Hello,

We sell and service camera drones, and our pilots want a ready-built 7-inch long-range FPV quadcopter: one that they strap a battery to and fly by the picture in their goggles. We expect to sell 1,000 a year.

It runs on six-cell packs, 22.2 V nominal, with an XT60 connector (male on the craft). The heaviest pack is 8,000 mAh and 0.95 kg. Packs are 50 to 64 mm wide and up to 180 mm long, and go on with 20 mm straps. Without its pack the craft should weigh 555 g. With the heaviest pack we want 25 minutes in the air, a full thrust of at least five times the flying weight, and 25 m/s in level flight. With propellers turning and antenna fitted it should fit in a 450 mm square.

The pilot sets the camera by hand, from level to at least 35 degrees up. Flying is in dry weather, from grass and gravel, with hard landings. A corner damaged in a crash must be exchangeable in the field with hand tools and no soldering.

Our spares must fit: electronics with M3 holes on a 30.5 mm square, motors with four M3 on a 19 mm circle, propellers for 5 mm shafts, 19 mm cameras with M2 side threads, video transmitters with M2 on a 20 mm square, and SMA antennas. Control is at 868 MHz, video at 5.8 GHz.

The maker has a general light-engineering shop: sheet work, casting, machining, plastics and rubber moulding, printing, heat treatment, finishing and circuit-board assembly. The usual trade suppliers deliver motor parts, radio units and fasteners. Its stockists carry metals, plastics and common laminates, but no carbon-fibre laminate.

Regards

**Design reasoning**

**What the rotors must lift**

I start with the flying weight. The brief wants 555 g empty; I size for 626 g, because without carbon laminate I doubt I can hold the target. With the 0.95 kg pack that makes 1.58 kg. Five times that is 7.9 kg of thrust, or 19 N a rotor.

A 7-inch propeller with three blades has a static thrust coefficient of about 0.15. At 21,500 rpm (358 rev/s) it gives 0.15 × 1.2 × 358² × 0.1778⁴ = 23 N. I use 23.5 N, or 2.4 kg, as the load case. Two blades would give roughly two thirds of that, about four times the weight, so three it is. A pitch of 88.9 mm advances 32 m/s at that speed, or 29 m/s at the 36 A that the motors are held to.

The ideal power for 23.5 N through this disc is 470 W. At a figure of merit of 0.7 it is 670 W, which is 0.30 N m at 21,500 rpm. A motor of 1,300 rpm per volt gives 7.3 mN m an ampere: 0.31 N m at 42 A in bursts, and 0.14 N m at 19 A lasting. Hover needs only a sixth of full thrust, about 0.05 N m. Five times the weight needs 0.30 × 19.3 / 23.5 = 0.25 N m, and the motors' 36 A limit gives 0.26 N m. That is close, and the thrust test must confirm it, but it needs no gearing.

**Where the motors stand**

The 19 mm camera needs a soft cheek on each side, 9.7 mm thick, so the nose is 38.4 mm wide, and the cheeks reach up to the blades' height. A square motor pattern on a 296 mm diagonal has 209 mm sides and leaves only 31 mm between the left and right discs, so the blades would strike the cheeks. A larger square, 225 mm a side, clears them but puts each motor 11 mm further out, and bending grows with the cube of length. I make the pattern wider than long: 225.4 by 191.8 mm. The body gets a 47.6 mm lane, and front and rear discs pass 14 mm apart.

The body is narrow beside the motors and widest, 62 mm, at the arm bolts. The battery lies on the top plate, above the blades, on two 3 mm rubber pads. They lift it 1.35 mm clear of the screw heads and 9.7 mm clear of the blade tips at rest.

**Arms that come off**

One X-shaped plate would be lighter in bolts, but a broken corner would mean stripping the craft. I use four separate arms, clamped between a long bottom plate and a short centre plate by two M3 bolts each, 17 mm apart. Full thrust puts 23.5 × 110 / 17 = 152 N on that couple, or 30 MPa in an M3 bolt's 5 mm², where class 8.8 yields at 640 MPa. A three-pole plug in the motor leads lets arm and motor leave together. The root is pointed symmetrically, so one arm serves all four corners.

In 5 mm phenolic laminate, at about 8 GPa, an arm 11.4 mm wide would rise 23.5 × 100³ / (3 × 8,000 × 119) = 8 mm at full thrust, which with 1.6 mm of blade coning takes up the whole gap under the battery. Aluminium 7075-T6 is the stiff, strong sheet that I can get. A flute underneath, 7.4 mm wide and 3.5 mm deep, takes 6 g out of each arm and leaves 66 mm⁴. The tip then rises 23.5 × 100³ / (3 × 71,000 × 66) = 1.7 mm, and the waist bears 23.5 × 74 / 21 = 83 MPa. With about 70 g at its end the arm rings at 70 to 75 Hz. Hover turns at about 145 Hz, so the rotors pass through that on the way up and don't stay there in level flight.

The plates are phenolic laminate, 3 mm for the two that clamp and 2 mm on top. It is about 0.5 g/cm³ lighter than glass-epoxy, some 26 g over the three, and standoffs join the plates into a deep box. Plates and arms are routed: at 1,000 craft a year no press tool is called for, and an outline can change overnight.

The electronics stack takes 1.5 + 14.4 + 4 = 19.9 mm and its M3 × 25 screws end at 21.5 mm, so middle standoffs of 22 mm would hold it. They would leave only 0.8 mm between the blades at full thrust and the strap round a 64 mm pack, and the blades' coning uses that up. The middle standoffs are therefore 27 mm long, and those at nose and tail, which stand on the bottom plate, 35 mm. All are turned from 6061.

**The motor**

I buy the wound 28 × 7 mm stator, fourteen arc magnets and two 6 × 12 × 4 ball bearings, and make the base, ring, cap and shaft. The magnets sit in a turned steel ring. Its 1.4 mm wall and 10.5 mm height carry half a pole's flux at 1.6 T; a 1 mm wall would need 2.3 T and saturate. An open 7075 cap joins ring and shaft and lets air reach the copper.

The hardened 420 shaft slides into its bearings by hand and is held by a washer and an M3 screw below, so the bell comes off for service. Thrust goes from the propeller nut through the shaft and washer into the lower bearing, whose outer ring bears on a shoulder in the base. An O-ring under the shaft's collar takes out the play.

Each 2 g blade pulls 0.002 × 0.039 × 2,251² = 395 N at full speed, about 17 MPa over its root. Polycarbonate yields at about 60 MPa and bends before it shatters. Thrust adds bending, so the root's fatigue has to be worked out, and it needs a spin test. The edges are 1 mm, the thinnest that our moulding shop makes.

**Soft parts and ground contact**

Cheeks, tail block and the bumpers under the motors are moulded TPU. The bumpers are also the feet, and hold the bottom plate 12 mm off the ground. At 4 mm only 2 mm would stay free under the transmitter's screw heads, and gravel would touch them; the 10 mm that they have clears 16 mm stones standing half out of the path. Their screws run through aluminium sleeves, because TPU alone would creep and slacken them. The tail block carries the antenna socket and the receiver's dipole. A stop on the inside of each cheek ends the camera's upward tilt, since the lens would pass 2.5 mm under the top plate and could turn on to the rear, pulling at its lead.

**Current and leads**

Four motors at their limit of 36 A draw 144 A; the XT60 stands 180 A in peaks but 60 A lasting. The flight controller therefore holds the lasting current to 60 A, 15 A a motor, which still gives more than twice the flying weight in thrust. Two 12 AWG leads run forward over the transmitter to the speed controller, and three 18 AWG leads lie along each arm. Both boards float on silicone grommets. Each kind of signal lead has a plug of its own size.

**Building and repairing it**

Arms go on the bottom plate, then the centre plate with its press nuts and stack screws, then bolts and standoffs. Motors and bumpers follow, then the speed controller, capacitor, flight controller, transmitter and receiver. The nose and tail slide down over their standoffs, the top plate closes the frame, and the propellers go on last. To change a corner, the pilot parts the motor plug, takes out two bolts from below and draws the arm outward.

**Check against the brief**

- Empty mass 555 g: missed. I estimate 626 g; about 30 g of the excess is aluminium in the arms instead of carbon, 10 g is the feet's height over gravel, and 6 g is the frame's height over the blades. Does the buyer accept 626 g? Bought-in carbon arms would still leave 596 g.
- Thrust five times weight: 9.6 / 1.58 = 6.1 by calculation, and 6.1 × 36 / 42 = 5.2 with the motors held to 36 A; to be tested.
- 25 minutes: 80% of 8 Ah at about 12 A is 32 minutes in hover; to be tested. The thick trailing edges cost some of it.
- 25 m/s: to be tested. At each motor's lasting limit of 18 A the pitch advances only 32 × √(18 / 42) = 21 m/s. Just the airspeed along the shafts counts against that, so tilt and drag have to be worked out first.
- 450 mm square: met, 403 mm wide and 395 mm long including the antenna.
- Camera from level to 35° up: met; it turns from 39.5° below level until the lens meets the cheeks' stops at 42.5°.
- Field exchange of a corner: met, two bolts and a plug.
- Standard interfaces, six-cell supply and radio bands: met; M3 on 30.5 mm for the stack and on a 19 mm circle for the motors, M2 on 20 mm for the transmitter, 5 mm shafts, a 19 mm camera with M2 side screws, SMA, and a male XT60. A full pack's 25.2 V is below the capacitor's 35 V. The bought receiver and transmitter work at 868 MHz and 5.8 GHz.
- Packs 180 mm long: met; the top plate has 197 mm ahead of the battery plug.
- Grass, gravel and hard landings: to be tested. 10 mm stays free under the transmitter's screw heads; stones that stand higher will touch them, and a skid pulls harder on feet of this height.
- Packs 50 to 64 mm wide: to be tested. At full thrust the arm's rise and about 1.6 mm of blade coning (7.8 / 395 × 80) leave some 6.4 mm under the pack. The rear strap sits in a notch ahead of where the rear discs come closest. With the 5 mm that the standoffs have beyond the stack's need, I estimate 0.8 + 5 - 1.6 = 4.2 mm from blade to strap round a 64 mm pack, and 3.4 + 5 - 1.6 = 6.8 mm round a 50 mm one.

Other trade-offs: the motor plugs are rated 15 A, 30 A peak, and would see 15.5 and 34 A rms at the motors' own limits. The flight controller therefore holds each motor to 18 A lasting and 36 A in bursts, which is 14.7 and 29.4 A rms. The speed controller has a shunt for each motor, as a single one would read only their sum. The readings come back along the throttle leads, and all four motors ease off together, or the craft would tip over. The speed controller has no heat sink and needs the air of flight; its temperature at 60 A is still open and must be measured before release. There is no main fuse, since a blown one would drop the craft. A plug-in current limiter comes with it for the first power-up after a crash or repair, so that a short can't start a fire.

design.py (build123d, millimetres) builds the pieces and their assembly, and ends with product, the parts list, where each made piece names the folder of its shop programs. Its other words: bodies: what moves as one, the first standing still; joins: how the copies of a body hold; joints: a tree, each at 0 in the pose drawn; holds_by: the pair that keeps a setting, or hand, or load; cables: drawn only; order: each copy with the way it comes from, and how far; show: about six seconds of the product at work; carries: the load of its use; yearly: how many are made in a year; spec: the ratings, loads, sizes and flows of such a product; drives: what moves each axis; tools: tool points with their payload; balances: it walks, flies, swims or balances. Part 1 of 2:

FILE: design.py
"""Seven-inch long-range FPV quadcopter. The nose points to -y, the craft's left is +x."""
import math

from build123d import *


UP = (Align.CENTER, Align.CENTER, Align.MIN)
DOWN = (Align.CENTER, Align.CENTER, Align.MAX)
DRAFT = 0.7
M2_CLEAR, M25_CLEAR, M3_CLEAR, M3_CORE = 2.2, 2.7, 3.2, 2.5
CORNERS = {"front left": (1, -1), "rear left": (1, 1), "rear right": (-1, 1), "front right": (-1, -1)}

# Frame: the arms are clamped between the long bottom plate and the short centre plate
MOTOR_X, MOTOR_Y = 112.7, 95.9
ARM_Z, ARM_T, BOTTOM_T, CENTRE_T, TOP_T = 15, 5, 3, 3, 2  # the feet's height keeps the screws' heads 10 mm above the ground
POST_D, LONG_POST, POST_THREAD, POST_DRILL = 5, 35, 7.5, 9.5  # long enough to keep the straps above the blades
BOTTOM_Z, MOTOR_Z, TOP_Z = ARM_Z - BOTTOM_T, ARM_Z + ARM_T, ARM_Z + LONG_POST
DECK_Z, ROOF_Z = MOTOR_Z + CENTRE_T, TOP_Z + TOP_T
SHORT_POST = TOP_Z - DECK_Z
END_POST_X, NOSE_POST_Y, TAIL_POST_Y = 15.2, -91.3, 98.4
MID_POST_X, MID_POST_Y = 23, 33
STACK_PITCH = 30.5  # standard 30.5 mm M3 flight stack
BAY_PITCH, NOSE_BAY_Y, VTX_Y = 20, -61, 68  # standard 20 mm M2 pattern in both bays
PRESS_NUT_HOLE, PRESS_NUT_H, CENTRE_WINDOW_D, KEY_HOLE_D = 4.2, 1.5, 18, 4
BOLT_SEAT_D, BOLT_SEAT = 6.2, 0.5  # the inner arm bolts are sunk so that they end flush with their nuts, clear of the speed controller
STRAP_W, STRAP_T, REAR_STRAP_Y, DECK_HALF = 20, 1.4, 56, 19.5
NOTCH_X, NOTCH_END = DECK_HALF - STRAP_T, REAR_STRAP_Y + STRAP_W / 2 + 1  # a notch keeps the rear strap ahead of the rear propellers
ROUTED_R = 1.1
WAIST = [(31, -36, 5), (31, -28, 5), (22, -15, 24), (22, 15, 24), (31, 28, 5), (31, 36, 5)]
BOTTOM_SIDE = [(8.5, -95.5, 2), (11, -97, 2), (18.3, -97, 4), (23.5, -46, 8), *WAIST, (24.5, 46, 8), (18.5, 104.5, 5)]
CENTRE_SIDE = [(23, -42, 6), *WAIST, (23, 42, 6)]
TOP_SIDE = [(9.6, -90, 3), (9.6, -97.5, 1.5), (18.8, -97.5, 4), (27, -34, 10), (27, -23, 6), (DECK_HALF, -13, 4), (DECK_HALF, 13, 4), (27, 23, 6), (27, 35, 8),
            (NOTCH_X, 45, 3), (NOTCH_X, NOTCH_END, ROUTED_R), (DECK_HALF, NOTCH_END + 0.5, 0.5), (DECK_HALF, 92, 20), (18.6, 103, 5), (14, 110, 3)]
# A window is its front tip, its left side and its rear tip
NOSE_WINDOW = (-78.5, [(4.6, -73), (5.8, -54)], -36)
TAIL_WINDOW = (60, [(4.8, 75), (4.8, 90)], 96.5)
FLOOR_WINDOW = (48, [(6.5, 55), (6.5, 81)], 88)  # air for the transmitter
CHEVRONS, CHEVRON_W, CHEVRON_SWEEP, CHEVRON_L = [(-18, 1), (2, 1), (42, -1)], 5.7, 9, 9.5  # tip, and the way it points
MOUNT_HOLES, MOUNT_HOLE_D = [(15.2, -71), (24, -24)], 2  # for an action camera's mount
PAD_X, PAD_W, PAD_Y, PAD_L, PAD_POINT, PAD_T = 7.5, 10.5, 12, 136, 16, 3  # they hold the battery above the screws' heads
PAD_RIB_PITCH, PAD_GROOVE, PAD_GROOVE_DEPTH = 2.5, 1, 0.4

# Arm, with the motor's axis as origin and +x outward
ARM_L = math.hypot(MOTOR_X - MID_POST_X, MOTOR_Y - MID_POST_Y)
ARM_ANGLE = math.degrees(math.atan2(MOTOR_Y - MID_POST_Y, MOTOR_X - MID_POST_X))
ARM_BOLT_PITCH, ARM_ROOT_HALF, ARM_HALF, ARM_BUTT_GAP = 17, 6.5, 5.7, 0.1  # root
MOTOR_PCD, SHAFT_CLEAR_D = 19, 7.25  # four M3 on the standard 19 mm circle
ARM_TIP = 22.4
ARM_FLUTE_W, ARM_FLUTE_DEPTH, ARM_FLUTE_FROM, ARM_FLUTE_TO = 7.4, 3.5, -100, -12  # in the underside, to lighten the aluminium arm
ARM_PAD = [(-13, 9, 14), (-7, 13, 6), (0, 11, 6), (7, 11.6, 6), (20, 5.8, 2)]
ARM_SIDE = [(-ARM_L - ARM_BOLT_PITCH, ARM_ROOT_HALF, 20), (-ARM_L + 4, 8.5, 40), (-74, ARM_HALF, 200), (-25, ARM_HALF, 25), *ARM_PAD]
NUT_X = MID_POST_X - ARM_BOLT_PITCH * math.cos(math.radians(ARM_ANGLE))
NUT_Y = MID_POST_Y - ARM_BOLT_PITCH * math.sin(math.radians(ARM_ANGLE))
BUMPER_FLOOR, BUMPER_WALL, BUMPER_RIM_H, BUMPER_RIM_FROM, BUMPER_PLAY, BUMPER_FACET = 2, 1.8, 6.3, 5.5, 0.2, 3
FOOT_X, FOOT_D, SOLE_D, FOOT_BELLY, FOOT_CORE_X, FOOT_CORE_D, HEAD_ROOM_D, KEEL_TAPER = 6.8, 23.6, 18, 12.6, 11.8, 7.6, 6.7, 50
LIMITER_D, LIMITER_L, LIMITER_FLANGE_D, LIMITER_FLANGE_T, LIMITER_GRIP = 4.6, 1.8, 6.5, 0.5, 0.1  # a sleeve round each bumper screw
WRAP_FROM, WRAP_L, WRAP_T, WRAP_HUMP_W, WRAP_HUMP_H = -61, 31, 0.3, 7.4, 2.6
MR30_AT, MR30_YAW, MR30_L, MR30_W, MR30_H, MR30_PITCH = (-79, 1.5), -8, 12, 11.4, 5.2, 3.4  # MR30 three-pole pair

# Motor 2807
BASE_D, BASE_T, BASE_SCALLOP_R, BASE_SCALLOP_AT = 27, 3.5, 5.5, 14
TUBE_D, TUBE_H, TUBE_SHOULDER_D, TUBE_LAND_D = 14, 13, 15.4, 10.6
BEARING_BORE, BEARING_D, BEARING_W, BEARING_RACE_D, LOWER_BEARING_Z = 6, 12, 4, 7.8, 2  # MR126ZZ
STATOR_D, STATOR_H, STATOR_Z, TEETH, YOKE_D, TOOTH_W, SHOE_T, SLOT_MOUTH = 28, 7, 6, 12, 17.2, 2.8, 1, 1.5
COIL_W, COIL_OVERHANG, COIL_FROM, COIL_TO = 4.4, 1.9, 8.9, 12.7
MAGNETS, MAGNET_H, MAGNET_Z, MAGNET_ARC, AIR_GAP, GLUE_GAP = 14, 8, 5.5, 20, 0.2, 0.02
BELL_D, RING_BORE, RING_Z, RING_H = 33.4, 30.6, 4, 10.5  # the ring's wall carries the magnets' flux below the steel's knee
FINGER_H, FINGER_PLAY = 1, 0.3  # fingers on the cap space the magnets; the play is in degrees a side
CAP_FOOT_Z = MAGNET_Z + MAGNET_H - FINGER_H
CAP_BORE, CAP_RIM_Z, CAP_UNDER_Z, CAP_SHOULDER_Z, CAP_TOP_Z, CAP_EDGE = 28.8, 15.3, 17.3, 19.2, 20.5, 0.7
SPOKES, SPOKE_W, CAP_HUB_D, WINDOW_D, WINDOW_R, WINDOW_Z = 6, 2.6, 14, 29.2, 1.7, 17
VENT_CUTTER_D, VENT_AT, VENT_ARC = 12, 19.5, 14
SHAFT_TOP, PROP_SHAFT_D, SHAFT_THREAD_Z, SHAFT_PRESS, SHAFT_TAP, SHAFT_DRILL = 35, 5, 25.5, 0.035, 5.5, 7.5
SHAFT_CENTRE_D, JOURNAL_PLAY = 2, 0.01  # the bell slides into its bearings by hand
BEARING_SEAT_D, JOURNAL_D = BEARING_D + GLUE_GAP, BEARING_BORE - JOURNAL_PLAY
SHAFT_END_Z = LOWER_BEARING_Z  # the washer seats on the shaft, so the screw doesn't load the balls
O_RING_CORD, O_RING_SQUEEZE = 1, 0.22  # an O-ring 6 x 1 under the shaft's collar preloads the bearings
COLLAR_Z = TUBE_H + O_RING_CORD - O_RING_SQUEEZE
LEAD_IN, RING_LEAD_IN = 0.3, (0.2, 0.6)

# Propeller 7 x 3.5, three blades. A station: radius, leading edge, trailing edge, greatest thickness
PROP_D, PROP_PITCH, BLADES, HUB_D, HUB_H, HUB_BORE = 177.8, 88.9, 3, 13, 7, 5.1  # for the standard 5 mm shaft
BLADE_Z, BLADE_STEEPEST, HUB_BELLY, BLADE_ROOT_R = HUB_H / 2, 0.42, 0.2, 1.2  # the root bears 17 MPa at full speed
HUB_SINK_D = 7.5  # a countersink under the hub takes the gate's vestige away and leads the shaft in
BLADE_CAMBER, BLADE_POINTS = 0.035, 32  # camber as a share of the chord
BLADE_EDGE = 1
BLADE = [(3, 3.4, -3.4, 4), (6.5, 4.2, -4, 3.9), (11, 6.2, -5.2, 3.3), (16, 8.1, -6.5, 2.6), (23, 9, -7.2, 2.2), (31, 9, -7.5, 1.9), (40, 8.6, -7.5, 1.7), (50, 7.8, -7.1, 1.55),
         (60, 6.9, -6.6, 1.45), (69, 6, -5.8, 1.35), (77, 5.1, -5, 1.3), (83, 4.3, -4.4, 1.25), (86.5, 3.1, -4, 1.2), (PROP_D / 2 - 0.1, 0.4, -3.5, 1.15)]
PROP_ANGLES = {"front left": 45, "rear left": -15, "rear right": 71, "front right": 32}
PROP_NUT_H = 6.5

# Nose: a 19 mm micro camera between two cheeks; outlines in y and z
CAMERA_W, CAMERA_Y, CAMERA_Z, CAMERA_TILT = 19, -83, 30, 10
CAMERA_FRONT, CAMERA_BACK, LENS_D, LENS_REACH, CAMERA_THREAD = 4, 8, 12.5, 16.5, 4.5
CHEEK_T, CHEEK_WEB, CHEEK_FACET, SLEEVE_D = 9.7, 2.6, 1.8, POST_D + 0.05
CHEEK = [(-97, ARM_Z), (-84, ARM_Z), (-83, 21), (-77, 27), (-77, TOP_Z), (-98, TOP_Z), (-104.5, 32), (-104.5, 28.5)]
CAMERA_DOWN, CAMERA_UP = 39.5, 42.5  # from level: down until the lens meets the bottom plate, up until it meets the cheeks' stops; 0 to 40 up is flown
CAMERA_STOP, CAMERA_STOP_L = [(-90, 43.9), (-84, 43.9), (-84, TOP_Z - 0.2), (-90, TOP_Z - 0.2)], 6.5  # close under the top plate, which backs it
CHEEK_HOLLOW = [(-95.5, 44), (-100.5, 30), (-95.5, 21), (-87, 21), (-85, 8), (-70, 8), (-70, 57), (-85, 57), (-87, 44)]

# Tail block; outlines in y and z
TAIL_HALF, TAIL_FLAT_HALF, TAIL_ROOM_HALF, TAIL_FRONT, TAIL_CREST_Y, TAIL_CREST_Z = 18.6, 6, 11.4, 92.8, 110.3, 54.2
SMA_Y, SMA_Z, SMA_TILT, SMA_PITCH, SMA_FLANGE_T, SMA_THREAD_D = 123, 49.3, 35, 12.2, 1.6, 6.35  # SMA two-hole flange, 1/4-36
SMA_BODY_D, SMA_PILOT_D, TUBE_SOCKET_D, TUBE_RIM_D, TUBE_RIM_H, TUBE_RIM_ROOT = 5, 1.7, 3.5, 5.4, 0.4, 3.5
TUBE_SOCKETS = [(i * 9, -1) for i in (1, -1)]
# x, y on the slope, diameter, depth: the antenna socket, its two screws, and two seats for spare antenna tubes
TAIL_SOCKETS = [(0, 0, SMA_BODY_D + 0.2, 7.5), *[(0, j * SMA_PITCH / 2, SMA_PILOT_D, 5.5) for j in (1, -1)], *[(x, y, TUBE_SOCKET_D, 4.5) for x, y in TUBE_SOCKETS]]
SMA_SLOPE = math.tan(math.radians(SMA_TILT))
TAIL_MIDDLE = [(SMA_Y - (TAIL_CREST_Z - SMA_Z) / SMA_SLOPE, TAIL_CREST_Z), (SMA_Y + 8, SMA_Z - 8 * SMA_SLOPE), (119.5, 24), (114, ARM_Z)]
TAIL_SIDE = [(112.5, 51.3), (123, 45), (116.5, 24), (113, ARM_Z)]
TAIL_ROOM = [(80, 0), (123, 0), (123, 23.5), (114.5, 23.5), (123, 41), (115, 46.6), (108.5, 48), (108.5, 57), (80, 57)]
TAIL_WINDOW_Y, TAIL_WINDOW_Z, TAIL_WINDOW_W, TAIL_WINDOW_H = 98.7, 28.5, 6.6, 17
EAR, EAR_T, EAR_HOLE_Y, EAR_HOLE_D = [(109, 16, 0), (121.5, 16, 2), (121.5, 22.5, 2.5), (114, 25, 0), (109, 25, 0)], 3.6, 118.5, 2
DIPOLE_Y, DIPOLE_Z, DIPOLE_D, DIPOLE_HALF, DIPOLE_RISE, DIPOLE_SLIT = 111.5, 20.3, 1.6, 73, 7, 0.9
DIPOLE_BLOCK_L, DIPOLE_BLOCK_W, DIPOLE_BLOCK_H, DIPOLE_GRIP = 14, 5, 4, 0.2
JAW_X, JAW_Y, JAW_H = 4, 107, 7.6  # two jaws key the dipole's centre block
XT60_Y, XT60_L, XT60_W, XT60_PINS, XT60_FLANGE_L, XT60_FLANGE_T, XT60_SCREWS, XT60_H = 103.6, 15.8, 8.2, 7.2, 27, 3, 20.6, 16.7  # XT60E1-M
XT60_PIN_D = 3.5
AERIAL = [(1.2, 161.8, 108), (-1.3, 174, 132), (-5.4, 184.3, 156), (-12.3, 192.7, 179), (-18.5, 198.3, 195)]
AERIAL_D, AERIAL_CAP_D, AERIAL_CAP_H, AERIAL_CROWN_D, AERIAL_CROWN_H = 3.6, 16.6, 11, 10, 2

# Electronics
BOARD_T, BOARD_R, GROMMET_HOLE, GROMMET_D, GROMMET_FOOT, GROMMET_HEAD = 1.6, 3, 4, 6, 4.4, 1.2
GROMMET_H = GROMMET_FOOT + BOARD_T + GROMMET_HEAD
STACK_Z = DECK_Z + PRESS_NUT_H  # each stack screw is drawn tight into a press nut
ESC_Z = STACK_Z + GROMMET_FOOT
FC_Z = ESC_Z + GROMMET_H
ESC_W, ESC_FRONT, ESC_REAR, FC_W = 46, -25, 26, 39
PHASE_PAD_X, PHASE_PITCH, BATTERY_PAD_X, BATTERY_PAD_Y = 21, 5.75, 4.8, 22.5
PHASE_HOLE, BATTERY_HOLE = 1.8, 3.2  # plated, for 18 and 12 AWG
SH_DEPTH, SH_H, SH_PITCH, SH_PLUG_OUT = 4.2, 2.9, 1, 1.8  # JST SH, side entry
SH_INSET, PLUG_GRIP = 0.8, 0.02
HARNESS_WAYS, VTX_WAYS, RX_WAYS, CAMERA_WAYS = 9, 5, 4, 3  # each kind of lead has a plug of its own size
USB_X = 16.8  # on the side that the straps leave free
HARNESS_X, CAMERA_SOCKET_X, REAR_SOCKET_X = -0.5, 9.5, 6
CAPACITOR_D, CAPACITOR_L, CAPACITOR_Y, TAPE_T = 12.5, 20, 35, 0.5
VTX_L, VTX_W, VTX_CASE_H, VTX_SINK_H, VTX_FINS, VTX_SOCKET_X = 46, 32, 7.7, 6.7, 8, 11.5
RX_L, RX_W, RX_H, RX_Y = 18, 11, 4, 98.5
RX_COAX_D, RX_LOOP = 1.1, 10  # a loop in the dipole's coax lets the tail block go on and off its standoffs

# Straps, 20 mm hook-and-loop webbing; corners in x and z, with their radii
BUCKLE_WIRE, BUCKLE_PITCH, STRAP_TIP_R = 2, 15, 7
STRAP_Z = TOP_Z - STRAP_T / 2
FRONT_STRAP = dict(y=-1, buckle=(-41, 39.5), lean=168, sewn=(-30.5, 44.6),
                   loop=[(-23, STRAP_Z, 8), (21.5, STRAP_Z, 2.2), (24, 66, 11), (6, 70.5, 24), (-16, 61, 25), (-32, 59.5, 22), (-46, 50, 15)],
                   tail=[(-49, 52, 15), (-33, 62.4, 24), (-12, 64.4, 0)])
REAR_STRAP = dict(y=REAR_STRAP_Y, buckle=(-35.5, 73.5), lean=85, sewn=(-33.7, 63),
                  loop=[(-32, 58, 11), (-NOTCH_X - 0.6, STRAP_Z, 1.5), (NOTCH_X + 0.6, STRAP_Z, 1.5), (29.5, 59, 12), (29.5, 81.6, 9), (-12, 90.5, 30), (-26, 86, 10)],
                  tail=[(-26, 94.5, 14), (-8, 91.6, 30), (23, 84.7, 0)])

# Fasteners: head diameter, head height, key
BUTTON_HEADS = {2.5: (4.7, 1.4, 1.5), 3: (5.7, 1.65, 2)}
WASHER_T, WASHER_D, SMALL_WASHER_D = 0.5, 7, 6


def bend(before, corner, after, radius):
    """Start, middle and end of the arc that rounds a corner."""
    back, on = (before - corner).normalized(), (after - corner).normalized()
    half = math.radians(back.get_angle(on)) / 2
    reach = radius / math.tan(half)
    return corner + back * reach, corner + (back + on).normalized() * (radius / math.sin(half) - radius), corner + on * reach


def outline(corners):
    """A face through corners (x, y) or (x, y, radius)."""
    points = [Vector(c[0], c[1]) for c in corners]
    arcs = [bend(points[k - 1], p, points[(k + 1) % len(points)], c[2]) if c[2:] and c[2] else (p,) for k, (p, c) in enumerate(zip(points, corners))]
    edges = []
    for before, arc in zip(arcs[-1:] + arcs, arcs):
        edges.append(Edge.make_line(before[-1], arc[0]))
        if len(arc) == 3:
            edges.append(Edge.make_three_point_arc(*arc))
    face = Face(Wire(edges))
    return face if face.normal_at().Z > 0 else -face


def both_sides(side):
    """The corners of a left side, and back along the right."""
    return side + [(-x, *rest) for x, *rest in reversed(side)]


def both_edges(edge, tip=()):
    """The corners of one edge of an arm, its tip, and back along the other."""
    return [*edge, *tip, *[(x, -y, *rest) for x, y, *rest in reversed(edge)]]


def pair(x, y):
    return [(x, y), (-x, y)]


def four(x, y):
    return [(i * x, j * y) for i, j in CORNERS.values()]


def window(front, side, rear):
    corners = [(0, front), *side, (0, rear), *[(-x, y) for x, y in reversed(side)]]
    return outline([(*c, ROUTED_R) for c in corners])


def chevron(tip, way):
    corners = [(0, 0), (CHEVRON_W, CHEVRON_SWEEP), (CHEVRON_W, CHEVRON_SWEEP + CHEVRON_L), (0, CHEVRON_L), (-CHEVRON_W, CHEVRON_SWEEP + CHEVRON_L), (-CHEVRON_W, CHEVRON_SWEEP)]
    return outline([(x, tip - way * back, ROUTED_R) for x, back in corners])


def turned(profile):
    """A half section (r, z), ready to revolve about z."""
    return Plane.XZ * outline(profile)


END_POSTS = pair(END_POST_X, NOSE_POST_Y) + pair(END_POST_X, TAIL_POST_Y)
MID_POSTS, PRESS_NUTS, STACK_SCREWS = four(MID_POST_X, MID_POST_Y), four(NUT_X, NUT_Y), four(STACK_PITCH / 2, STACK_PITCH / 2)
VTX_SCREWS = [(x, VTX_Y + y) for x, y in four(BAY_PITCH / 2, BAY_PITCH / 2)]
NOSE_BAY_HOLES = [(x, NOSE_BAY_Y + y) for x, y in four(BAY_PITCH / 2, BAY_PITCH / 2)]
MOTOR_SCREWS = four(MOTOR_PCD / 2 / math.sqrt(2), MOTOR_PCD / 2 / math.sqrt(2))
BUMPER_SCREWS, BARE_SCREWS = MOTOR_SCREWS[:2], MOTOR_SCREWS[2:]
SMA_SEAT = Location((0, SMA_Y, SMA_Z), (-SMA_TILT, 0, 0))



def make_bottom_plate():
    with BuildPart() as plate:
        extrude(outline(both_sides(BOTTOM_SIDE)), BOTTOM_T)
        extrude(window(*FLOOR_WINDOW), BOTTOM_T, mode=Mode.SUBTRACT)
        with Locations(*END_POSTS, *MID_POSTS, *PRESS_NUTS):
            Hole(M3_CLEAR / 2)
        with Locations(*PRESS_NUTS):
            Cylinder(BOLT_SEAT_D / 2, BOLT_SEAT, align=UP, mode=Mode.SUBTRACT)
        with Locations(*VTX_SCREWS, *NOSE_BAY_HOLES):
            Hole(M2_CLEAR / 2)
        with Locations(*STACK_SCREWS):  # a key reaches the stack screws through these
            Hole(KEY_HOLE_D / 2)
    return plate.part


def make_centre_plate():
    with BuildPart() as plate:
        extrude(outline(both_sides(CENTRE_SIDE)), CENTRE_T)
        Hole(CENTRE_WINDOW_D / 2)
        with Locations(*MID_POSTS):
            Hole(M3_CLEAR / 2)
        with Locations(*PRESS_NUTS, *STACK_SCREWS):
            Hole(PRESS_NUT_HOLE / 2)
    return plate.part


def make_top_plate():
    with BuildPart() as plate:
        extrude(outline(both_sides(TOP_SIDE)), TOP_T)
        extrude([window(*NOSE_WINDOW), window(*TAIL_WINDOW), *[chevron(*c) for c in CHEVRONS]], TOP_T, mode=Mode.SUBTRACT)
        with BuildSketch(), Locations((0, XT60_Y)):
            RectangleRounded(XT60_L + 0.3, XT60_W + 0.3, ROUTED_R)
        extrude(amount=TOP_T, mode=Mode.SUBTRACT)
        with Locations(*END_POSTS, *MID_POSTS):
            Hole(M3_CLEAR / 2)
        with Locations(*pair(XT60_SCREWS / 2, XT60_Y)):
            Hole(M25_CLEAR / 2)
        with Locations(*[p for hole in MOUNT_HOLES for p in pair(*hole)]):
            Hole(MOUNT_HOLE_D / 2)
    return plate.part


def make_arm():
    """One shape serves all four corners. Two bolts hold the pointed root, which ends just short of its neighbour's at the centre line."""
    slant = math.radians(ARM_ANGLE)
    point, shoulder = [(-ARM_L + (ARM_BUTT_GAP - MID_POST_X + y * math.sin(slant)) / math.cos(slant), y, 1.5) for y in (0, ARM_ROOT_HALF)]
    with BuildPart() as arm:
        extrude(outline([*both_edges([shoulder, *ARM_SIDE], [(ARM_TIP, 0, 4)]), point]), ARM_T)
        with BuildSketch(), Locations(((ARM_FLUTE_FROM + ARM_FLUTE_TO) / 2, 0)):
            SlotOverall(ARM_FLUTE_TO - ARM_FLUTE_FROM, ARM_FLUTE_W)
        extrude(amount=ARM_FLUTE_DEPTH, mode=Mode.SUBTRACT)
        Hole(SHAFT_CLEAR_D / 2)
        with Locations(*MOTOR_SCREWS, (-ARM_L, 0), (-ARM_L - ARM_BOLT_PITCH, 0)):
            Hole(M3_CLEAR / 2)
    return arm.part


def tapped_hole(thread, drilled):
    """Half section of a blind M3 hole, from its mouth to the drill's point: (r, depth)."""
    return [(1.5, 0), (1.5, thread), (M3_CORE / 2, thread), (M3_CORE / 2, drilled), (0, drilled + 0.3 * M3_CORE)]


def standoff(length):
    hole, r = tapped_hole(POST_THREAD, POST_DRILL), POST_D / 2
    with BuildPart() as post:
        revolve(turned([*hole[::-1], (r - LEAD_IN, 0), (r, LEAD_IN), (r, length - LEAD_IN), (r - LEAD_IN, length), *[(x, length - z) for x, z in hole]]), Axis.Z)
    return post.part


def make_long_standoff():
    return standoff(LONG_POST)


def make_short_standoff():
    return standoff(SHORT_POST)


def make_battery_pad():
    half = PAD_L / 2
    with BuildPart() as pad:
        extrude(outline([(0, -half, 0.5), (PAD_W, PAD_POINT - half, 2), (PAD_W, half - PAD_POINT, 2), (0, half, 0.5)]), PAD_T)
        with Locations((PAD_W / 2, 0, PAD_T)), GridLocations(0, PAD_RIB_PITCH, 1, int((PAD_L - PAD_POINT) / PAD_RIB_PITCH)):
            Box(PAD_W + 2, PAD_GROOVE, PAD_GROOVE_DEPTH, align=DOWN, mode=Mode.SUBTRACT)
    return pad.part


def make_bumper():
    """z = 0 at the arm's underside: a faceted rim round the arm's tip, and a round foot under the motor's two outer screws."""
    tip = outline(both_edges([(x, y) for x, y, _ in ARM_PAD[2:]], [(ARM_TIP, 0)]))
    with BuildPart() as foot:
        revolve(turned([(0, 0), (FOOT_D / 2, 0), (FOOT_D / 2 - 0.2, -FOOT_BELLY, 2.5), (SOLE_D / 2, -ARM_Z, 2.5), (0, -ARM_Z)]), Axis.Z)
    with BuildPart() as bumper:
        with BuildSketch() as guard:
            add(tip)
            offset(amount=BUMPER_WALL, kind=Kind.INTERSECTION)
            split(bisect_by=Plane.YZ.offset(BUMPER_RIM_FROM))
        extrude(guard.sketch, BUMPER_RIM_H, taper=BUMPER_FACET)
        with BuildSketch() as seat:
            add(tip)
            offset(amount=BUMPER_PLAY, kind=Kind.INTERSECTION)
        extrude(seat.sketch, BUMPER_RIM_H, taper=-DRAFT, mode=Mode.SUBTRACT)
        extrude(guard.sketch, -0.8, taper=DRAFT)
        extrude(bumper.faces().sort_by(Axis.Z)[0], BUMPER_FLOOR - 0.8, taper=KEEL_TAPER)
        with Locations((FOOT_X, 0)):
            add(foot.part)
        with Locations((FOOT_CORE_X, 0)):  # cored from above
            Cone(FOOT_CORE_D / 2 - 0.3, FOOT_CORE_D / 2, ARM_Z - BUMPER_FLOOR, align=DOWN, mode=Mode.SUBTRACT)
        with Locations(*[(x, y, -BUMPER_FLOOR) for x, y in BUMPER_SCREWS]):  # room for the screws' heads
            Cone(HEAD_ROOM_D / 2 + 0.2, HEAD_ROOM_D / 2, ARM_Z - BUMPER_FLOOR, align=DOWN, mode=Mode.SUBTRACT)
        Cone(SHAFT_CLEAR_D / 2 + 0.2, SHAFT_CLEAR_D / 2, ARM_Z, align=DOWN, mode=Mode.SUBTRACT)
        with Locations(*BUMPER_SCREWS):
            Hole((LIMITER_D - LIMITER_GRIP) / 2)
    return bumper.part


def limiter_outside():
    r, flange = LIMITER_D / 2, LIMITER_FLANGE_D / 2
    return [(r - LEAD_IN, 0), (r, -LEAD_IN), (r, -LIMITER_L), (flange, -LIMITER_L), (flange, -LIMITER_L - LIMITER_FLANGE_T)]


def make_bumper_sleeve():
    """z = 0 at the arm's underside. The screw clamps the motor through metal, and the flange squeezes the bumper's floor by a tenth."""
    with BuildPart() as sleeve:
        revolve(turned([(0, 0), *limiter_outside(), (0, -LIMITER_L - LIMITER_FLANGE_T)]), Axis.Z)
        Hole(M3_CLEAR / 2)
    return sleeve.part


def make_left_cheek():
    """In the frame's coordinates. It slides over the standoff, and its web carries the camera."""
    inside = Plane.YZ.offset(CAMERA_W / 2)
    with BuildPart() as cheek:
        extrude(inside * outline(CHEEK), CHEEK_T, taper=DRAFT)
        chamfer([e for e in cheek.faces().sort_by(Axis.X)[-1].edges() if e.center().Y < CHEEK[0][0]], CHEEK_FACET)
        extrude(inside.offset(-CAMERA_STOP_L) * outline(CAMERA_STOP), CAMERA_STOP_L + 1, taper=-DRAFT)
        extrude(inside.offset(CHEEK_WEB) * outline(CHEEK_HOLLOW), CHEEK_T, taper=-DRAFT, mode=Mode.SUBTRACT)
        with Locations((END_POST_X, NOSE_POST_Y)):
            Cylinder(SLEEVE_D / 2, ROOF_Z, align=UP, mode=Mode.SUBTRACT)
        with BuildSketch(inside), Locations((CAMERA_Y, CAMERA_Z)):
            Circle(M2_CLEAR / 2)
        extrude(amount=CHEEK_WEB, mode=Mode.SUBTRACT)
    return cheek.part


def make_right_cheek():
    with BuildPart() as cheek:
        add(make_left_cheek())
        mirror(about=Plane.YZ, mode=Mode.REPLACE)
    return cheek.part


def tail_section(x, rear):
    face = outline([(TAIL_FRONT, ARM_Z), (TAIL_FRONT, TAIL_CREST_Z), *rear])
    rim = face.outer_wire().offset_2d(-abs(x) * math.tan(math.radians(DRAFT)), kind=Kind.INTERSECTION) if x else face.outer_wire()
    corners = [min(rim.vertices(), key=lambda v: math.dist(c, (v.X, v.Y))) for c in [(TAIL_FRONT, ARM_Z), (TAIL_FRONT, TAIL_CREST_Z), *rear]]
    return Plane.YZ.offset(x) * outline([(v.X, v.Y) for v in corners])


def tail_room():
    """The hollow for the leads, open to the front, the floor and the battery plug; it narrows toward the rear."""
    lean = math.tan(math.radians(DRAFT))
    with BuildPart() as room:
        extrude(outline(both_sides([(TAIL_ROOM_HALF - lean * (y - TAIL_FRONT), y) for y in (70, 130)])), 60)
        extrude(Plane.YZ * outline(TAIL_ROOM), TAIL_HALF, both=True, mode=Mode.INTERSECT)
        with BuildSketch(Plane.XZ.offset(-JAW_Y)), Locations(*pair(JAW_X + TAIL_HALF / 2, DIPOLE_Z)):
            Rectangle(TAIL_HALF, JAW_H)
        extrude(amount=-20, taper=-DRAFT, mode=Mode.SUBTRACT)
    return room.part


def dipole_pocket():
    """Open to the rear, and a little smaller than the dipole's centre block."""
    with BuildPart() as pocket:
        with BuildSketch(Plane.XZ.offset(DIPOLE_BLOCK_W / 2 - DIPOLE_Y)), Locations((0, DIPOLE_Z)):
            Rectangle(DIPOLE_BLOCK_L - DIPOLE_GRIP, DIPOLE_BLOCK_H - DIPOLE_GRIP)
        extrude(amount=-12, taper=-DRAFT)
    return pocket.part


def tail_seat():
    """What the top plate, the battery plug's flange and the standoffs take from the tail block."""
    with BuildPart() as seat:
        with Locations((0, TAIL_CREST_Y, TOP_Z)):
            Box(50, 25, 40, align=(Align.CENTER, Align.MAX, Align.MIN))
        with BuildSketch(Plane.XY.offset(TOP_Z)), Locations((0, XT60_Y)):
            SlotOverall(XT60_FLANGE_L + 0.5, XT60_W + 0.5)
        extrude(amount=-XT60_FLANGE_T - 0.6, taper=DRAFT)
        with Locations(*[(x, y, BOTTOM_Z) for x, y in END_POSTS[2:]]):
            Cylinder(SLEEVE_D / 2, TOP_Z, align=UP)
    return seat.part


def tail_sockets():
    """Holes square to the slope."""
    with BuildPart() as holes:
        for x, y, d, depth in TAIL_SOCKETS:
            with Locations(SMA_SEAT * Location((x, y, -depth))):
                Cylinder(d / 2, depth + 1, align=UP)
                Cone(0, d / 2, 0.3 * d, align=DOWN)
    return holes.part


def tail_moulding():
    """In the frame's coordinates."""
    with BuildPart() as block:
        loft([tail_section(0, TAIL_MIDDLE), tail_section(TAIL_FLAT_HALF, TAIL_MIDDLE), tail_section(TAIL_HALF, TAIL_SIDE)], ruled=True)
        extrude(Plane.YZ.offset(TAIL_HALF - EAR_T) * outline(EAR), EAR_T, taper=DRAFT)
        with Locations(SMA_SEAT * Location((*TUBE_SOCKETS[0], TUBE_RIM_H))):
            Cone(TUBE_RIM_D / 2 + TUBE_RIM_ROOT * math.tan(math.radians(SMA_TILT + 2)), TUBE_RIM_D / 2, TUBE_RIM_ROOT, align=DOWN)
        with BuildSketch(Plane.YZ.offset((DIPOLE_BLOCK_L - DIPOLE_GRIP) / 2 - 0.2)):
            with Locations((TAIL_WINDOW_Y, TAIL_WINDOW_Z)):
                RectangleRounded(TAIL_WINDOW_W, TAIL_WINDOW_H, 1)
            with Locations((DIPOLE_Y, DIPOLE_Z)):  # the dipole snaps in from behind, and its wires are gripped
                Circle((DIPOLE_D - DIPOLE_GRIP) / 2)
                Rectangle(12, DIPOLE_SLIT, align=(Align.MIN, Align.CENTER))
        extrude(amount=TAIL_HALF, taper=-DRAFT, mode=Mode.SUBTRACT)
        with BuildSketch(Plane.YZ.offset(TAIL_HALF - EAR_T)), Locations((EAR_HOLE_Y, DIPOLE_Z)):
            Circle(EAR_HOLE_D / 2)
        extrude(amount=EAR_T, taper=-DRAFT, mode=Mode.SUBTRACT)
        mirror(about=Plane.YZ)
        add([tail_room(), tail_seat(), dipole_pocket()], mode=Mode.SUBTRACT)
    return block.part


def make_tail_block():
    with BuildPart() as block:
        add(tail_moulding())
        add(tail_sockets(), mode=Mode.SUBTRACT)
    return block.part


# ---- Motors and propellers

def base_outside():
    r = TUBE_D / 2 - GLUE_GAP
    return [(BASE_D / 2 - LEAD_IN, 0), (BASE_D / 2, LEAD_IN), (BASE_D / 2, BASE_T), (TUBE_SHOULDER_D / 2, BASE_T), (TUBE_SHOULDER_D / 2, STATOR_Z),
            (r, STATOR_Z), (r, TUBE_H - LEAD_IN), (r - LEAD_IN, TUBE_H)]


def make_motor_base():
    seat, land, upper, lower = BEARING_SEAT_D / 2, TUBE_LAND_D / 2, TUBE_H - BEARING_W, LOWER_BEARING_Z + BEARING_W
    bore = [(seat + LEAD_IN, TUBE_H), (seat, TUBE_H - LEAD_IN), (seat, upper), (land, upper), (land, lower), (seat, lower), (seat, LEAD_IN), (seat + LEAD_IN, 0)]
    with BuildPart() as base:
        revolve(turned(base_outside() + bore), Axis.Z)
        with PolarLocations(BASE_SCALLOP_AT, 4):  # air and the leads pass between the four lugs
            Cylinder(BASE_SCALLOP_R, BASE_T, align=UP, mode=Mode.SUBTRACT)
        with Locations(*MOTOR_SCREWS):
            Hole(1.5)
    return base.part


def cap_window():
    """One of the openings between the spokes."""
    with BuildSketch() as opening:
        Circle(WINDOW_D / 2)
        Circle(CAP_HUB_D / 2, mode=Mode.SUBTRACT)
        with PolarLocations(0, SPOKES, 180 / SPOKES):
            Rectangle(BELL_D, SPOKE_W, align=(Align.MIN, Align.CENTER), mode=Mode.SUBTRACT)
        fillet(opening.vertices(), WINDOW_R)
    return opening.faces().sort_by(Axis.X)[-1]


def cap_crown():
    return [(BELL_D / 2, CAP_SHOULDER_Z - CAP_EDGE), (BELL_D / 2 - CAP_EDGE, CAP_SHOULDER_Z), (HUB_D / 2, CAP_TOP_Z)]


def make_bell_cap():
    """The magnets butt against it between its fingers."""
    spigot, bore, low, ring_top = RING_BORE / 2 - GLUE_GAP, BEARING_BORE / 2, CAP_FOOT_Z, RING_Z + RING_H
    opening = cap_window()
    with BuildPart() as vent:  # a slot in the rim, under each opening
        with BuildSketch(Plane.XY.offset(CAP_RIM_Z)):
            SlotArc(Edge.make_circle(VENT_AT, start_angle=-VENT_ARC / 2, end_angle=VENT_ARC / 2), VENT_CUTTER_D)
        extrude(amount=CAP_UNDER_Z - CAP_RIM_Z)
    with BuildPart() as seat:
        revolve(turned([(CAP_HUB_D / 2, low), (BELL_D / 2, low), (BELL_D / 2, low + FINGER_H), (CAP_HUB_D / 2, low + FINGER_H)]), Axis.Z, MAGNET_ARC + 2 * FINGER_PLAY)
    with BuildPart() as cap:
        revolve(turned([(CAP_BORE / 2, low), (spigot - LEAD_IN, low), (spigot, low + LEAD_IN), (spigot, ring_top), (BELL_D / 2, ring_top), *cap_crown(),
                        (bore, CAP_TOP_Z), (bore, CAP_UNDER_Z + LEAD_IN), (bore + LEAD_IN, CAP_UNDER_Z), (CAP_BORE / 2, CAP_UNDER_Z)]), Axis.Z)
        with BuildSketch(Plane.XY.offset(WINDOW_Z)), PolarLocations(0, SPOKES):
            add(opening)
        extrude(amount=CAP_TOP_Z - WINDOW_Z, mode=Mode.SUBTRACT)
        with PolarLocations(0, SPOKES):
            add(vent.part, mode=Mode.SUBTRACT)
        with PolarLocations(0, MAGNETS, -FINGER_PLAY):
            add(seat.part, mode=Mode.SUBTRACT)
    return cap.part


def make_flux_ring():
    bore, top, (wide, deep) = RING_BORE / 2, RING_Z + RING_H, RING_LEAD_IN
    with BuildPart() as ring:
        revolve(turned([(bore + wide, RING_Z), (BELL_D / 2, RING_Z), (BELL_D / 2, top), (bore, top), (bore, RING_Z + deep)]), Axis.Z)
    return ring.part


def shaft_outside():
    journal, seat, collar, stub, step = JOURNAL_D / 2, (BEARING_BORE + SHAFT_PRESS) / 2, BEARING_RACE_D / 2 - 0.1, PROP_SHAFT_D / 2, CAP_TOP_Z - 0.2
    return [(journal - LEAD_IN, SHAFT_END_Z), (journal, SHAFT_END_Z + LEAD_IN), (journal, COLLAR_Z), (collar, COLLAR_Z), (collar, CAP_UNDER_Z), (seat, CAP_UNDER_Z),
            (seat, step - LEAD_IN), (seat - LEAD_IN, step), (stub, step), (stub, SHAFT_TOP - 0.6), (stub - 0.6, SHAFT_TOP)]


def make_motor_shaft():
    """The nut clamps propeller and cap against the collar. M5 at the top, M3 in the lower end."""
    with BuildPart() as shaft:
        revolve(turned([*[(r, SHAFT_END_Z + z) for r, z in tapped_hole(SHAFT_TAP, SHAFT_DRILL)[::-1]], *shaft_outside(),
                        (SHAFT_CENTRE_D / 2, SHAFT_TOP), (0, SHAFT_TOP - SHAFT_CENTRE_D / 2)]), Axis.Z)
    return shaft.part


def make_stator_core():
    with BuildPart() as core:
        with BuildSketch(Plane.XY.offset(STATOR_Z)):
            Circle(STATOR_D / 2)
            Circle(STATOR_D / 2 - SHOE_T, mode=Mode.SUBTRACT)
            with PolarLocations(STATOR_D / 2, TEETH, 180 / TEETH):
                Rectangle(4 * SHOE_T, SLOT_MOUTH, mode=Mode.SUBTRACT)
            with PolarLocations(0, TEETH):
                Rectangle(STATOR_D / 2 - SHOE_T / 2, TOOTH_W, align=(Align.MIN, Align.CENTER))
            Circle(YOKE_D / 2)
            Circle(TUBE_D / 2, mode=Mode.SUBTRACT)
        extrude(amount=STATOR_H)
    return core.part


def make_stator_winding():
    with BuildPart() as coil:
        with BuildSketch(Plane.YZ.offset(COIL_FROM)), Locations((0, STATOR_Z + STATOR_H / 2)):
            RectangleRounded(COIL_W, STATOR_H + 2 * COIL_OVERHANG, 1.8)
            Rectangle(TOOTH_W, STATOR_H, mode=Mode.SUBTRACT)
        extrude(amount=COIL_TO - COIL_FROM)
    with BuildPart() as winding:
        with PolarLocations(0, TEETH):
            add(coil.part)
        with BuildSketch(Plane.XY.offset(STATOR_Z - 1.3)):  # the links from coil to coil
            Circle(COIL_FROM + 0.8)
            Circle(COIL_FROM - 0.4, mode=Mode.SUBTRACT)
        extrude(amount=0.9)
    return winding.part


def make_magnet():
    inner, outer = STATOR_D / 2 + AIR_GAP, RING_BORE / 2 - GLUE_GAP
    with BuildPart() as magnet:
        revolve(turned([(inner, MAGNET_Z), (outer, MAGNET_Z), (outer, MAGNET_Z + MAGNET_H), (inner, MAGNET_Z + MAGNET_H)]), Axis.Z, MAGNET_ARC)
    return magnet.part


def ring(bore, outside, height):
    with BuildPart() as part:
        Cylinder(outside / 2, height, align=UP)
        Hole(bore / 2)
    return part.part


def make_bearing_outer_ring():
    return ring(BEARING_RACE_D + 0.1, BEARING_D, BEARING_W)


def make_bearing_inner_ring():
    return ring(BEARING_BORE, BEARING_RACE_D, BEARING_W)


def make_preload_ring():
    with BuildPart() as o_ring:
        Torus((BEARING_BORE + O_RING_CORD) / 2, O_RING_CORD / 2)
    return o_ring.part


def chord_height(radius, y):
    """Height of the blade's chord: the pitch's helix, eased toward the root."""
    return BLADE_Z + y * min(PROP_PITCH / (2 * math.pi * radius), BLADE_STEEPEST, BLADE_STEEPEST * (0.4 + radius / 25))


def blade_section(radius, lead, trail, thick):
    """A cambered aerofoil with a round nose, thickest at a third of its chord."""
    chord, points = lead - trail, []
    for k in range(BLADE_POINTS):
        turn = 2 * math.pi * (k / BLADE_POINTS - 0.25)  # from the middle of the underside round the nose
        along, side = (1 - math.cos(turn)) / 2, math.sin(turn)
        wall = BLADE_EDGE / 2 * math.tanh(1.3 * side * math.sqrt(chord / BLADE_EDGE))
        swell = 0.65 * (thick - BLADE_EDGE) * side * math.sqrt(1 - along)
        camber = 4 * along * (1 - along) * BLADE_CAMBER * chord * min(1, radius / HUB_D) ** 2
        points.append(Vector(radius, lead - along * chord, chord_height(radius, lead - along * chord) + camber + wall + swell))
    return Face(Wire([Edge.make_spline(points, periodic=True, parameters=list(range(BLADE_POINTS + 1)))]))


def blade():
    with BuildPart() as part:
        loft([blade_section(*station) for station in BLADE])
    return part.part


def make_propeller_ccw():
    r = HUB_D / 2
    with BuildPart() as propeller:
        with BuildSketch(Plane.XZ.rotated((0, 0, 180 / BLADES))):
            with BuildLine():
                Polyline((r - HUB_BELLY, HUB_H), (0, HUB_H), (0, 0), (r - HUB_BELLY, 0))
                ThreePointArc((r - HUB_BELLY, 0), (r, BLADE_Z), (r - HUB_BELLY, HUB_H))
            make_face()
        revolve(axis=Axis.Z)
        with PolarLocations(0, BLADES):
            add(blade())
        fillet([e for e in propeller.edges().filter_by(GeomType.BSPLINE) if all(math.hypot((e @ t).X, (e @ t).Y) < r + 0.01 for t in (0, 1))], BLADE_ROOT_R)
        Cone(HUB_BORE / 2, HUB_BORE / 2 + HUB_H * math.tan(math.radians(DRAFT)), HUB_H, align=UP, mode=Mode.SUBTRACT)
        Cone(HUB_SINK_D / 2, 0, HUB_SINK_D / 2, align=UP, mode=Mode.SUBTRACT)
    return propeller.part


def make_propeller_cw():
    with BuildPart() as propeller:
        add(make_propeller_ccw())
        mirror(about=Plane.XZ, mode=Mode.REPLACE)
    return propeller.part


# ---- Boards

def make_speed_controller():
    with BuildPart() as board:
        extrude(outline(both_sides([(ESC_W / 2, ESC_FRONT, BOARD_R), (ESC_W / 2, ESC_REAR, BOARD_R)])), BOARD_T)
        with Locations(*STACK_SCREWS):
            Hole(GROMMET_HOLE / 2)
        with GridLocations(2 * PHASE_PAD_X, PHASE_PITCH, 2, 6):
            Hole(PHASE_HOLE / 2)
        with Locations(*pair(BATTERY_PAD_X, BATTERY_PAD_Y)):
            Hole(BATTERY_HOLE / 2)
    return board.part


def make_flight_controller():
    with BuildPart() as board:
        with BuildSketch():
            RectangleRounded(FC_W, FC_W, BOARD_R)
        extrude(amount=BOARD_T)
        with Locations(*STACK_SCREWS):
            Hole(GROMMET_HOLE / 2)
    return board.part


# ---- Bought units

def make_grommet():
    neck, flange, top = GROMMET_HOLE / 2, GROMMET_D / 2, GROMMET_FOOT + BOARD_T
    with BuildPart() as grommet:
        revolve(turned([(1.5, 0), (flange, 0, 0.5), (flange, GROMMET_FOOT), (neck, GROMMET_FOOT), (neck, top), (flange, top), (flange, GROMMET_H, 0.8), (1.5, GROMMET_H)]), Axis.Z)
    return grommet.part


def sh_socket(ways):
    """Its mouth lies at y = 0 and faces -y."""
    with BuildPart() as socket:
        Box((ways + 2) * SH_PITCH, SH_DEPTH, SH_H, align=(Align.CENTER, Align.MIN, Align.MIN))
        with Locations((0, 0, SH_H / 2)):
            Box((ways + 1) * SH_PITCH, 3, 1.9, align=(Align.CENTER, Align.MIN, Align.CENTER), mode=Mode.SUBTRACT)
    return socket.part


def sh_plug(ways):
    with BuildPart() as plug:
        with Locations((0, 0, SH_H / 2)):
            Box((ways + 1) * SH_PITCH + PLUG_GRIP, 3, 1.9, align=(Align.CENTER, Align.MIN, Align.CENTER))
            Box((ways + 2) * SH_PITCH, SH_PLUG_OUT, 2.4, align=(Align.CENTER, Align.MAX, Align.CENTER))
    return plug.part


def mr30(male):
    """Its mating face lies at x = 0; the plug's body lies toward +x, the socket's toward -x."""
    way, middle = 1 if male else -1, Plane.YZ.shift_origin((0, 0, MR30_H / 2))
    with BuildPart() as half:
        with BuildSketch(middle):
            RectangleRounded(MR30_W, MR30_H, 1.2)
        extrude(amount=way * MR30_L)
        with BuildSketch(middle.offset(way * MR30_L * 0.55)):  # the seam of the solder cover
            Rectangle(MR30_W + 1, MR30_H + 1)
            RectangleRounded(MR30_W - 0.8, MR30_H - 0.8, 1, mode=Mode.SUBTRACT)
        extrude(amount=way * 0.6, mode=Mode.SUBTRACT)
        with BuildSketch(middle), GridLocations(MR30_PITCH, 0, 3, 1):
            Circle(1 + male * PLUG_GRIP / 2)
        extrude(amount=-4.5, mode=Mode.ADD if male else Mode.SUBTRACT)
        chamfer(half.faces().filter_by(Plane.YZ).sort_by(SortBy.AREA)[-2:].sort_by(Axis.X)[0 if male else -1].outer_wire().edges(), 0.3)
    return half.part


def make_wire_wrap():
    hump, top = WRAP_HUMP_W / 2, ARM_T + WRAP_HUMP_H
    with BuildPart() as wrap:
        outside = both_sides([(ARM_HALF + WRAP_T, -WRAP_T, WRAP_T), (ARM_HALF + WRAP_T, ARM_T + WRAP_T, WRAP_T), (hump + 0.9, ARM_T + WRAP_T), (hump + 0.6, top + 2 * WRAP_T, 1)])
        extrude(Plane.YZ.offset(WRAP_FROM) * outline(outside), WRAP_L)
        extrude(Plane.YZ.offset(WRAP_FROM) * outline(both_sides([(ARM_HALF, 0), (ARM_HALF, ARM_T), (hump, ARM_T), (hump, top, 0.8)])), WRAP_L, mode=Mode.SUBTRACT)
    return wrap.part


def make_camera():
    """Origin on the pivot, looking toward -y."""
    with BuildPart() as camera:
        with BuildSketch(Plane.XZ.offset(-CAMERA_BACK)):
            RectangleRounded(CAMERA_W, CAMERA_W, 2)
        extrude(amount=CAMERA_BACK + CAMERA_FRONT)
        with BuildSketch(Plane.XZ.offset(CAMERA_FRONT)):
            Circle(LENS_D / 2 + 1.5)
        extrude(amount=3, taper=12)
        with BuildSketch(Plane.XZ.offset(-CAMERA_BACK)):  # the lead's plug
            Rectangle(6.5, 3.2)
        extrude(amount=-2)
        with Locations(Plane.YZ.offset(CAMERA_W / 2), Plane.ZY.offset(CAMERA_W / 2)):
            Hole(1, CAMERA_THREAD)
    return camera.part


def make_lens():
    r, root = LENS_D / 2, CAMERA_FRONT + 3
    with BuildPart() as lens:
        revolve(outline([(0, -root), (r - 0.8, -root), (r - 0.8, 5 - LENS_REACH), (r, 4.5 - LENS_REACH), (r, 0.5 - LENS_REACH), (r - 0.5, -LENS_REACH),
                         (r - 2.2, -LENS_REACH), (r - 2.6, 1 - LENS_REACH), (r - 4.5, 0.3 - LENS_REACH), (0, 0.2 - LENS_REACH)]), Axis.Y)
    return lens.part


def make_transmitter_case():
    with BuildPart() as case:
        with BuildSketch():
            RectangleRounded(VTX_W, VTX_L, 2)
        extrude(amount=VTX_CASE_H)
        with Locations((0, 0, VTX_CASE_H / 2)), GridLocations(VTX_W, 0, 2, 1):
            Box(2, VTX_L - 8, 1.5, mode=Mode.SUBTRACT)
        with Locations(*four(BAY_PITCH / 2, BAY_PITCH / 2)):
            Cylinder(1, 4.5, align=UP, mode=Mode.SUBTRACT)
    return case.part


def make_transmitter_board():
    with BuildPart() as board:
        with BuildSketch():
            RectangleRounded(VTX_W + 0.6, VTX_L, 2)
        extrude(amount=BOARD_T)
    return board.part


def make_transmitter_sink():
    pitch = VTX_W / VTX_FINS
    with BuildPart() as sink:
        with BuildSketch():
            RectangleRounded(VTX_W, VTX_L, 2)
        extrude(amount=VTX_SINK_H)
        with Locations((0, 0, VTX_SINK_H)), GridLocations(pitch, 0, VTX_FINS - 1, 1):
            Box(pitch - 1.6, VTX_L, 3.5, align=DOWN, mode=Mode.SUBTRACT)
        with Locations((VTX_SOCKET_X + 1, -VTX_L / 2)):  # room for the lead's socket
            Box(10, 22, VTX_SINK_H, align=UP, mode=Mode.SUBTRACT)
    return sink.part

def make_receiver():
    with BuildPart() as receiver:
        Box(RX_L, RX_W, RX_H, align=UP)
        fillet(receiver.edges().filter_by(Axis.X), 1)
    return receiver.part


def make_capacitor():
    """Lies along x on a strip of foam tape."""
    with BuildPart() as capacitor:
        with Locations(Location((0, 0, CAPACITOR_D / 2 + TAPE_T), (0, 90, 0))):
            Cylinder(CAPACITOR_D / 2, CAPACITOR_L)
        fillet(capacitor.edges().filter_by(GeomType.CIRCLE), 0.8)
        Box(CAPACITOR_L - 3, 6, TAPE_T + 1, align=UP)
    return capacitor.part


def make_battery_plug():
    """z = 0 is the flange's face under the top plate."""
    with BuildPart() as plug:
        with BuildSketch():
            SlotOverall(XT60_FLANGE_L, XT60_W)
        extrude(amount=-XT60_FLANGE_T)
        with BuildSketch(Plane.XY.offset(TOP_T)):
            RectangleRounded(XT60_L, XT60_W, 1.2)
        extrude(amount=5 - XT60_H)
        x, y = XT60_L / 2 - 0.8, XT60_W / 2 - 0.8
        extrude(Plane.XY.offset(TOP_T) * outline(both_edges([(-x, y - 2), (2 - x, y), (x, y)])), -7.5, mode=Mode.SUBTRACT)  # XT60: minus at the two cut corners (-x), plus at the square end
        with Locations(*pair(XT60_SCREWS / 2, 0)):
            Hole(1.25)
        with Locations(*pair(XT60_PINS / 2, 0)):
            Hole(XT60_PIN_D / 2)
    return plug.part


def make_battery_pin():
    """A slit pin above, a solder cup below."""
    with BuildPart() as pin:
        revolve(turned([(1.3, 0), (1.3, 4), (0, 4), (0, XT60_H - 0.5), (1, XT60_H - 0.5), (XT60_PIN_D / 2, XT60_H - 1.2), (XT60_PIN_D / 2, 5), (2.2, 5), (2.2, 0)]), Axis.Z)
        with Locations((0, 0, XT60_H)):
            Box(0.5, 4, 5.5, align=DOWN, mode=Mode.SUBTRACT)
    return pin.part


def make_antenna_socket():
    with BuildPart() as socket:
        with BuildSketch():
            SlotOverall(SMA_PITCH + 4.6, 6.6, rotation=90)
        extrude(amount=SMA_FLANGE_T)
        Cylinder(SMA_THREAD_D / 2, SMA_FLANGE_T + 8.5, align=UP)
        Cylinder(SMA_BODY_D / 2, 4, align=DOWN)
        Cylinder(1.6, 9, align=DOWN)
        with Locations((0, SMA_PITCH / 2), (0, -SMA_PITCH / 2)):
            Hole(1.2)
    return socket.part


def make_antenna_nut():
    with BuildPart() as nut:
        with BuildSketch(Plane.XY.offset(SMA_FLANGE_T + 3.5)):
            RegularPolygon(4, 6, major_radius=False)
        extrude(amount=5.5)
        with Locations((0, 0, SMA_FLANGE_T + 9)):
            Cylinder(3.5, 2.5, align=UP)
        Cylinder(SMA_THREAD_D / 2, SMA_FLANGE_T + 8.5, align=UP, mode=Mode.SUBTRACT)
    return nut.part


def make_video_antenna():
    """In the frame's coordinates: sleeve, bendable coax and cap."""
    seat, foot, sleeve = Plane(SMA_SEAT), SMA_FLANGE_T + 11.5, 18
    with BuildPart() as antenna:
        with BuildLine() as stem:
            Spline(seat.offset(foot + sleeve - 1).origin, *AERIAL, tangents=[seat.z_dir, Vector(AERIAL[-1]) - Vector(AERIAL[-2])])
        with BuildSketch(seat.offset(foot + sleeve - 1)):
            Circle(AERIAL_D / 2)
        sweep(path=stem.line)
        with Locations(seat.offset(foot)):
            Cone(3.1, 2.3, sleeve, align=UP)
        with Locations(Plane(AERIAL[-1], z_dir=stem.line % 1).offset(-1)):
            Cone(2.2, 3, 2, align=UP)
            with Locations((0, 0, 2)):
                Cone(AERIAL_CAP_D / 2 - 0.3, AERIAL_CAP_D / 2, AERIAL_CAP_H, align=UP)
            with Locations((0, 0, 2 + AERIAL_CAP_H)):
                Cone(AERIAL_CAP_D / 2, AERIAL_CROWN_D / 2, AERIAL_CROWN_H, align=UP)
        fillet([e for e in antenna.edges().filter_by(GeomType.CIRCLE) if e.radius > AERIAL_CAP_D / 3], 0.6)
    return antenna.part


def make_dipole():
    rise = math.degrees(math.atan2(DIPOLE_RISE, DIPOLE_HALF - TAIL_HALF - 1))
    with BuildPart() as dipole:
        with BuildSketch(Plane.YZ):
            Circle(DIPOLE_D / 2)
        extrude(amount=TAIL_HALF + 1.2)
        with Locations(Location((TAIL_HALF + 1, 0, 0), (0, 90 - rise, 0))):
            Cylinder(DIPOLE_D / 2 - 0.05, DIPOLE_HALF - TAIL_HALF - 2, align=UP)
            with Locations((0, 0, DIPOLE_HALF - TAIL_HALF - 0.5)):
                Cylinder(1.2, 16, align=DOWN)
        mirror(about=Plane.YZ)
        Box(DIPOLE_BLOCK_L, DIPOLE_BLOCK_W, DIPOLE_BLOCK_H)
    return dipole.part


def buckle_place(strap):
    return Location((strap["buckle"][0], strap["y"], strap["buckle"][1]), (0, -strap["lean"], 0))


def make_buckle():
    """A closed ring of wire; the sewn bar lies on the y axis."""
    with BuildPart() as buckle:
        with BuildSketch(Plane.XZ):
            Circle(BUCKLE_WIRE / 2)
        half = STRAP_W / 2 + 2.2
        sweep(path=outline([(0, half, 2), (BUCKLE_PITCH, half, 2), (BUCKLE_PITCH, -half, 2), (0, -half, 2)]).outer_wire())
    return buckle.part


def fold(bar, come, go):
    """Three corners of a clockwise turn round a buckle's bar, which the webbing reaches from one point and leaves for another."""
    r = (BUCKLE_WIRE + STRAP_T) / 2
    start, end = [math.atan2(v.Y, v.X) - way * math.acos(r / v.length) for v, way in ((Vector(come[:2]) - bar, 1), (Vector(go[:2]) - bar, -1))]
    step = (start - end) % (2 * math.pi) / 3
    return [(*tuple(bar + Vector(math.cos(a), math.sin(a)) * (r / math.cos(step / 2)))[:2], r - 0.02) for a in (start - step * (k + 0.5) for k in range(3))]


def ribbon(path):
    """The edge of a run of webbing whose middle follows corners (x, z, radius)."""
    points, sides = [Vector(c[:2]) for c in path], []
    ways = [(b - a).normalized() for a, b in zip(points, points[1:])]
    for side in (STRAP_T / 2, -STRAP_T / 2):
        sides.append([])
        for p, c, come, go in zip(points, path, ways[:1] + ways, ways + ways[-1:]):
            mitre, turn = (come + go) / (1 + come.dot(go)), come.cross(go).Z
            sides[-1].append((p.X - mitre.Y * side, p.Y + mitre.X * side, c[2] - math.copysign(1, turn) * side if abs(turn) > 1e-6 else 0))
    return Plane.XZ * outline(sides[0] + sides[1][::-1])


def webbing(strap):
    """From the sewn eye, under the top plate, over the battery's place, through the buckle and back onto itself."""
    eye, lean, loop, tail = Vector(strap["buckle"]), math.radians(strap["lean"]), strap["loop"], strap["tail"]
    sewn = fold(eye, strap["sewn"], loop[0])
    through = fold(eye + Vector(math.cos(lean), math.sin(lean)) * BUCKLE_PITCH, loop[-1], tail[0])
    with BuildPart() as band:
        for path in ([strap["sewn"], *sewn[:2], halfway(*sewn[1:])], [halfway(*sewn[1:]), sewn[2], *loop, through[0], halfway(*through[:2])], [halfway(*through[:2]), *through[1:], *tail]):
            extrude(ribbon(path), STRAP_W / 2, both=True)
        fillet([e for e in band.edges() if math.dist(tail[-1][:2], (e.center().X, e.center().Z)) < 0.1], STRAP_TIP_R)
    return band.part


def halfway(a, b):
    return (a[0] + b[0]) / 2, (a[1] + b[1]) / 2


def make_front_strap():
    return webbing(FRONT_STRAP)


def make_rear_strap():
    return webbing(REAR_STRAP)


# ---- Fasteners

def shank(d, length):
    return [(d / 2, 0), (d / 2, 0.12 * d - length), (0.38 * d, -length), (0, -length)]


def screw(d, length, head, key):
    """head: its half section, from the middle of its top to its rim."""
    with BuildPart() as part:
        revolve(turned([*head, *shank(d, length)]), Axis.Z)
        with BuildSketch(Plane.XY.offset(head[0][1])):
            RegularPolygon(key / 2, 6, major_radius=False)
        extrude(amount=-0.65 * head[0][1], mode=Mode.SUBTRACT)
    return part.part


def button_screw(d, length):
    across, high, key = BUTTON_HEADS[d]
    return screw(d, length, [(0, high), (0.24 * across, high), (0.42 * across, 0.62 * high, 2), (across / 2, 0.15 * high), (across / 2, 0)], key)


def cap_screw(length):
    return screw(2, length, [(0, 2), (1.75, 2), (1.9, 1.8), (1.9, 0)], 1.5)


def tapping_screw():
    return screw(2.2, 6.5, [(0, 1.6), (2, 1.6, 1), (2, 0)], 1.3)


def lock_nut(d, flats, hexagon, high, flange=0):
    with BuildPart() as nut:
        with BuildSketch():
            RegularPolygon(flats / 2, 6, major_radius=False)
        extrude(amount=hexagon)
        revolve(turned([(0, 0), (0.47 * flats, 0), (0.47 * flats, high, 0.12 * d), (0, high)]), Axis.Z)
        if flange:
            revolve(turned([(0, 0), (flange / 2, 0), (flange / 2, 0.7), (0.45 * flats, 1.7), (0, 1.7)]), Axis.Z)
        Hole(d / 2)
    return nut.part
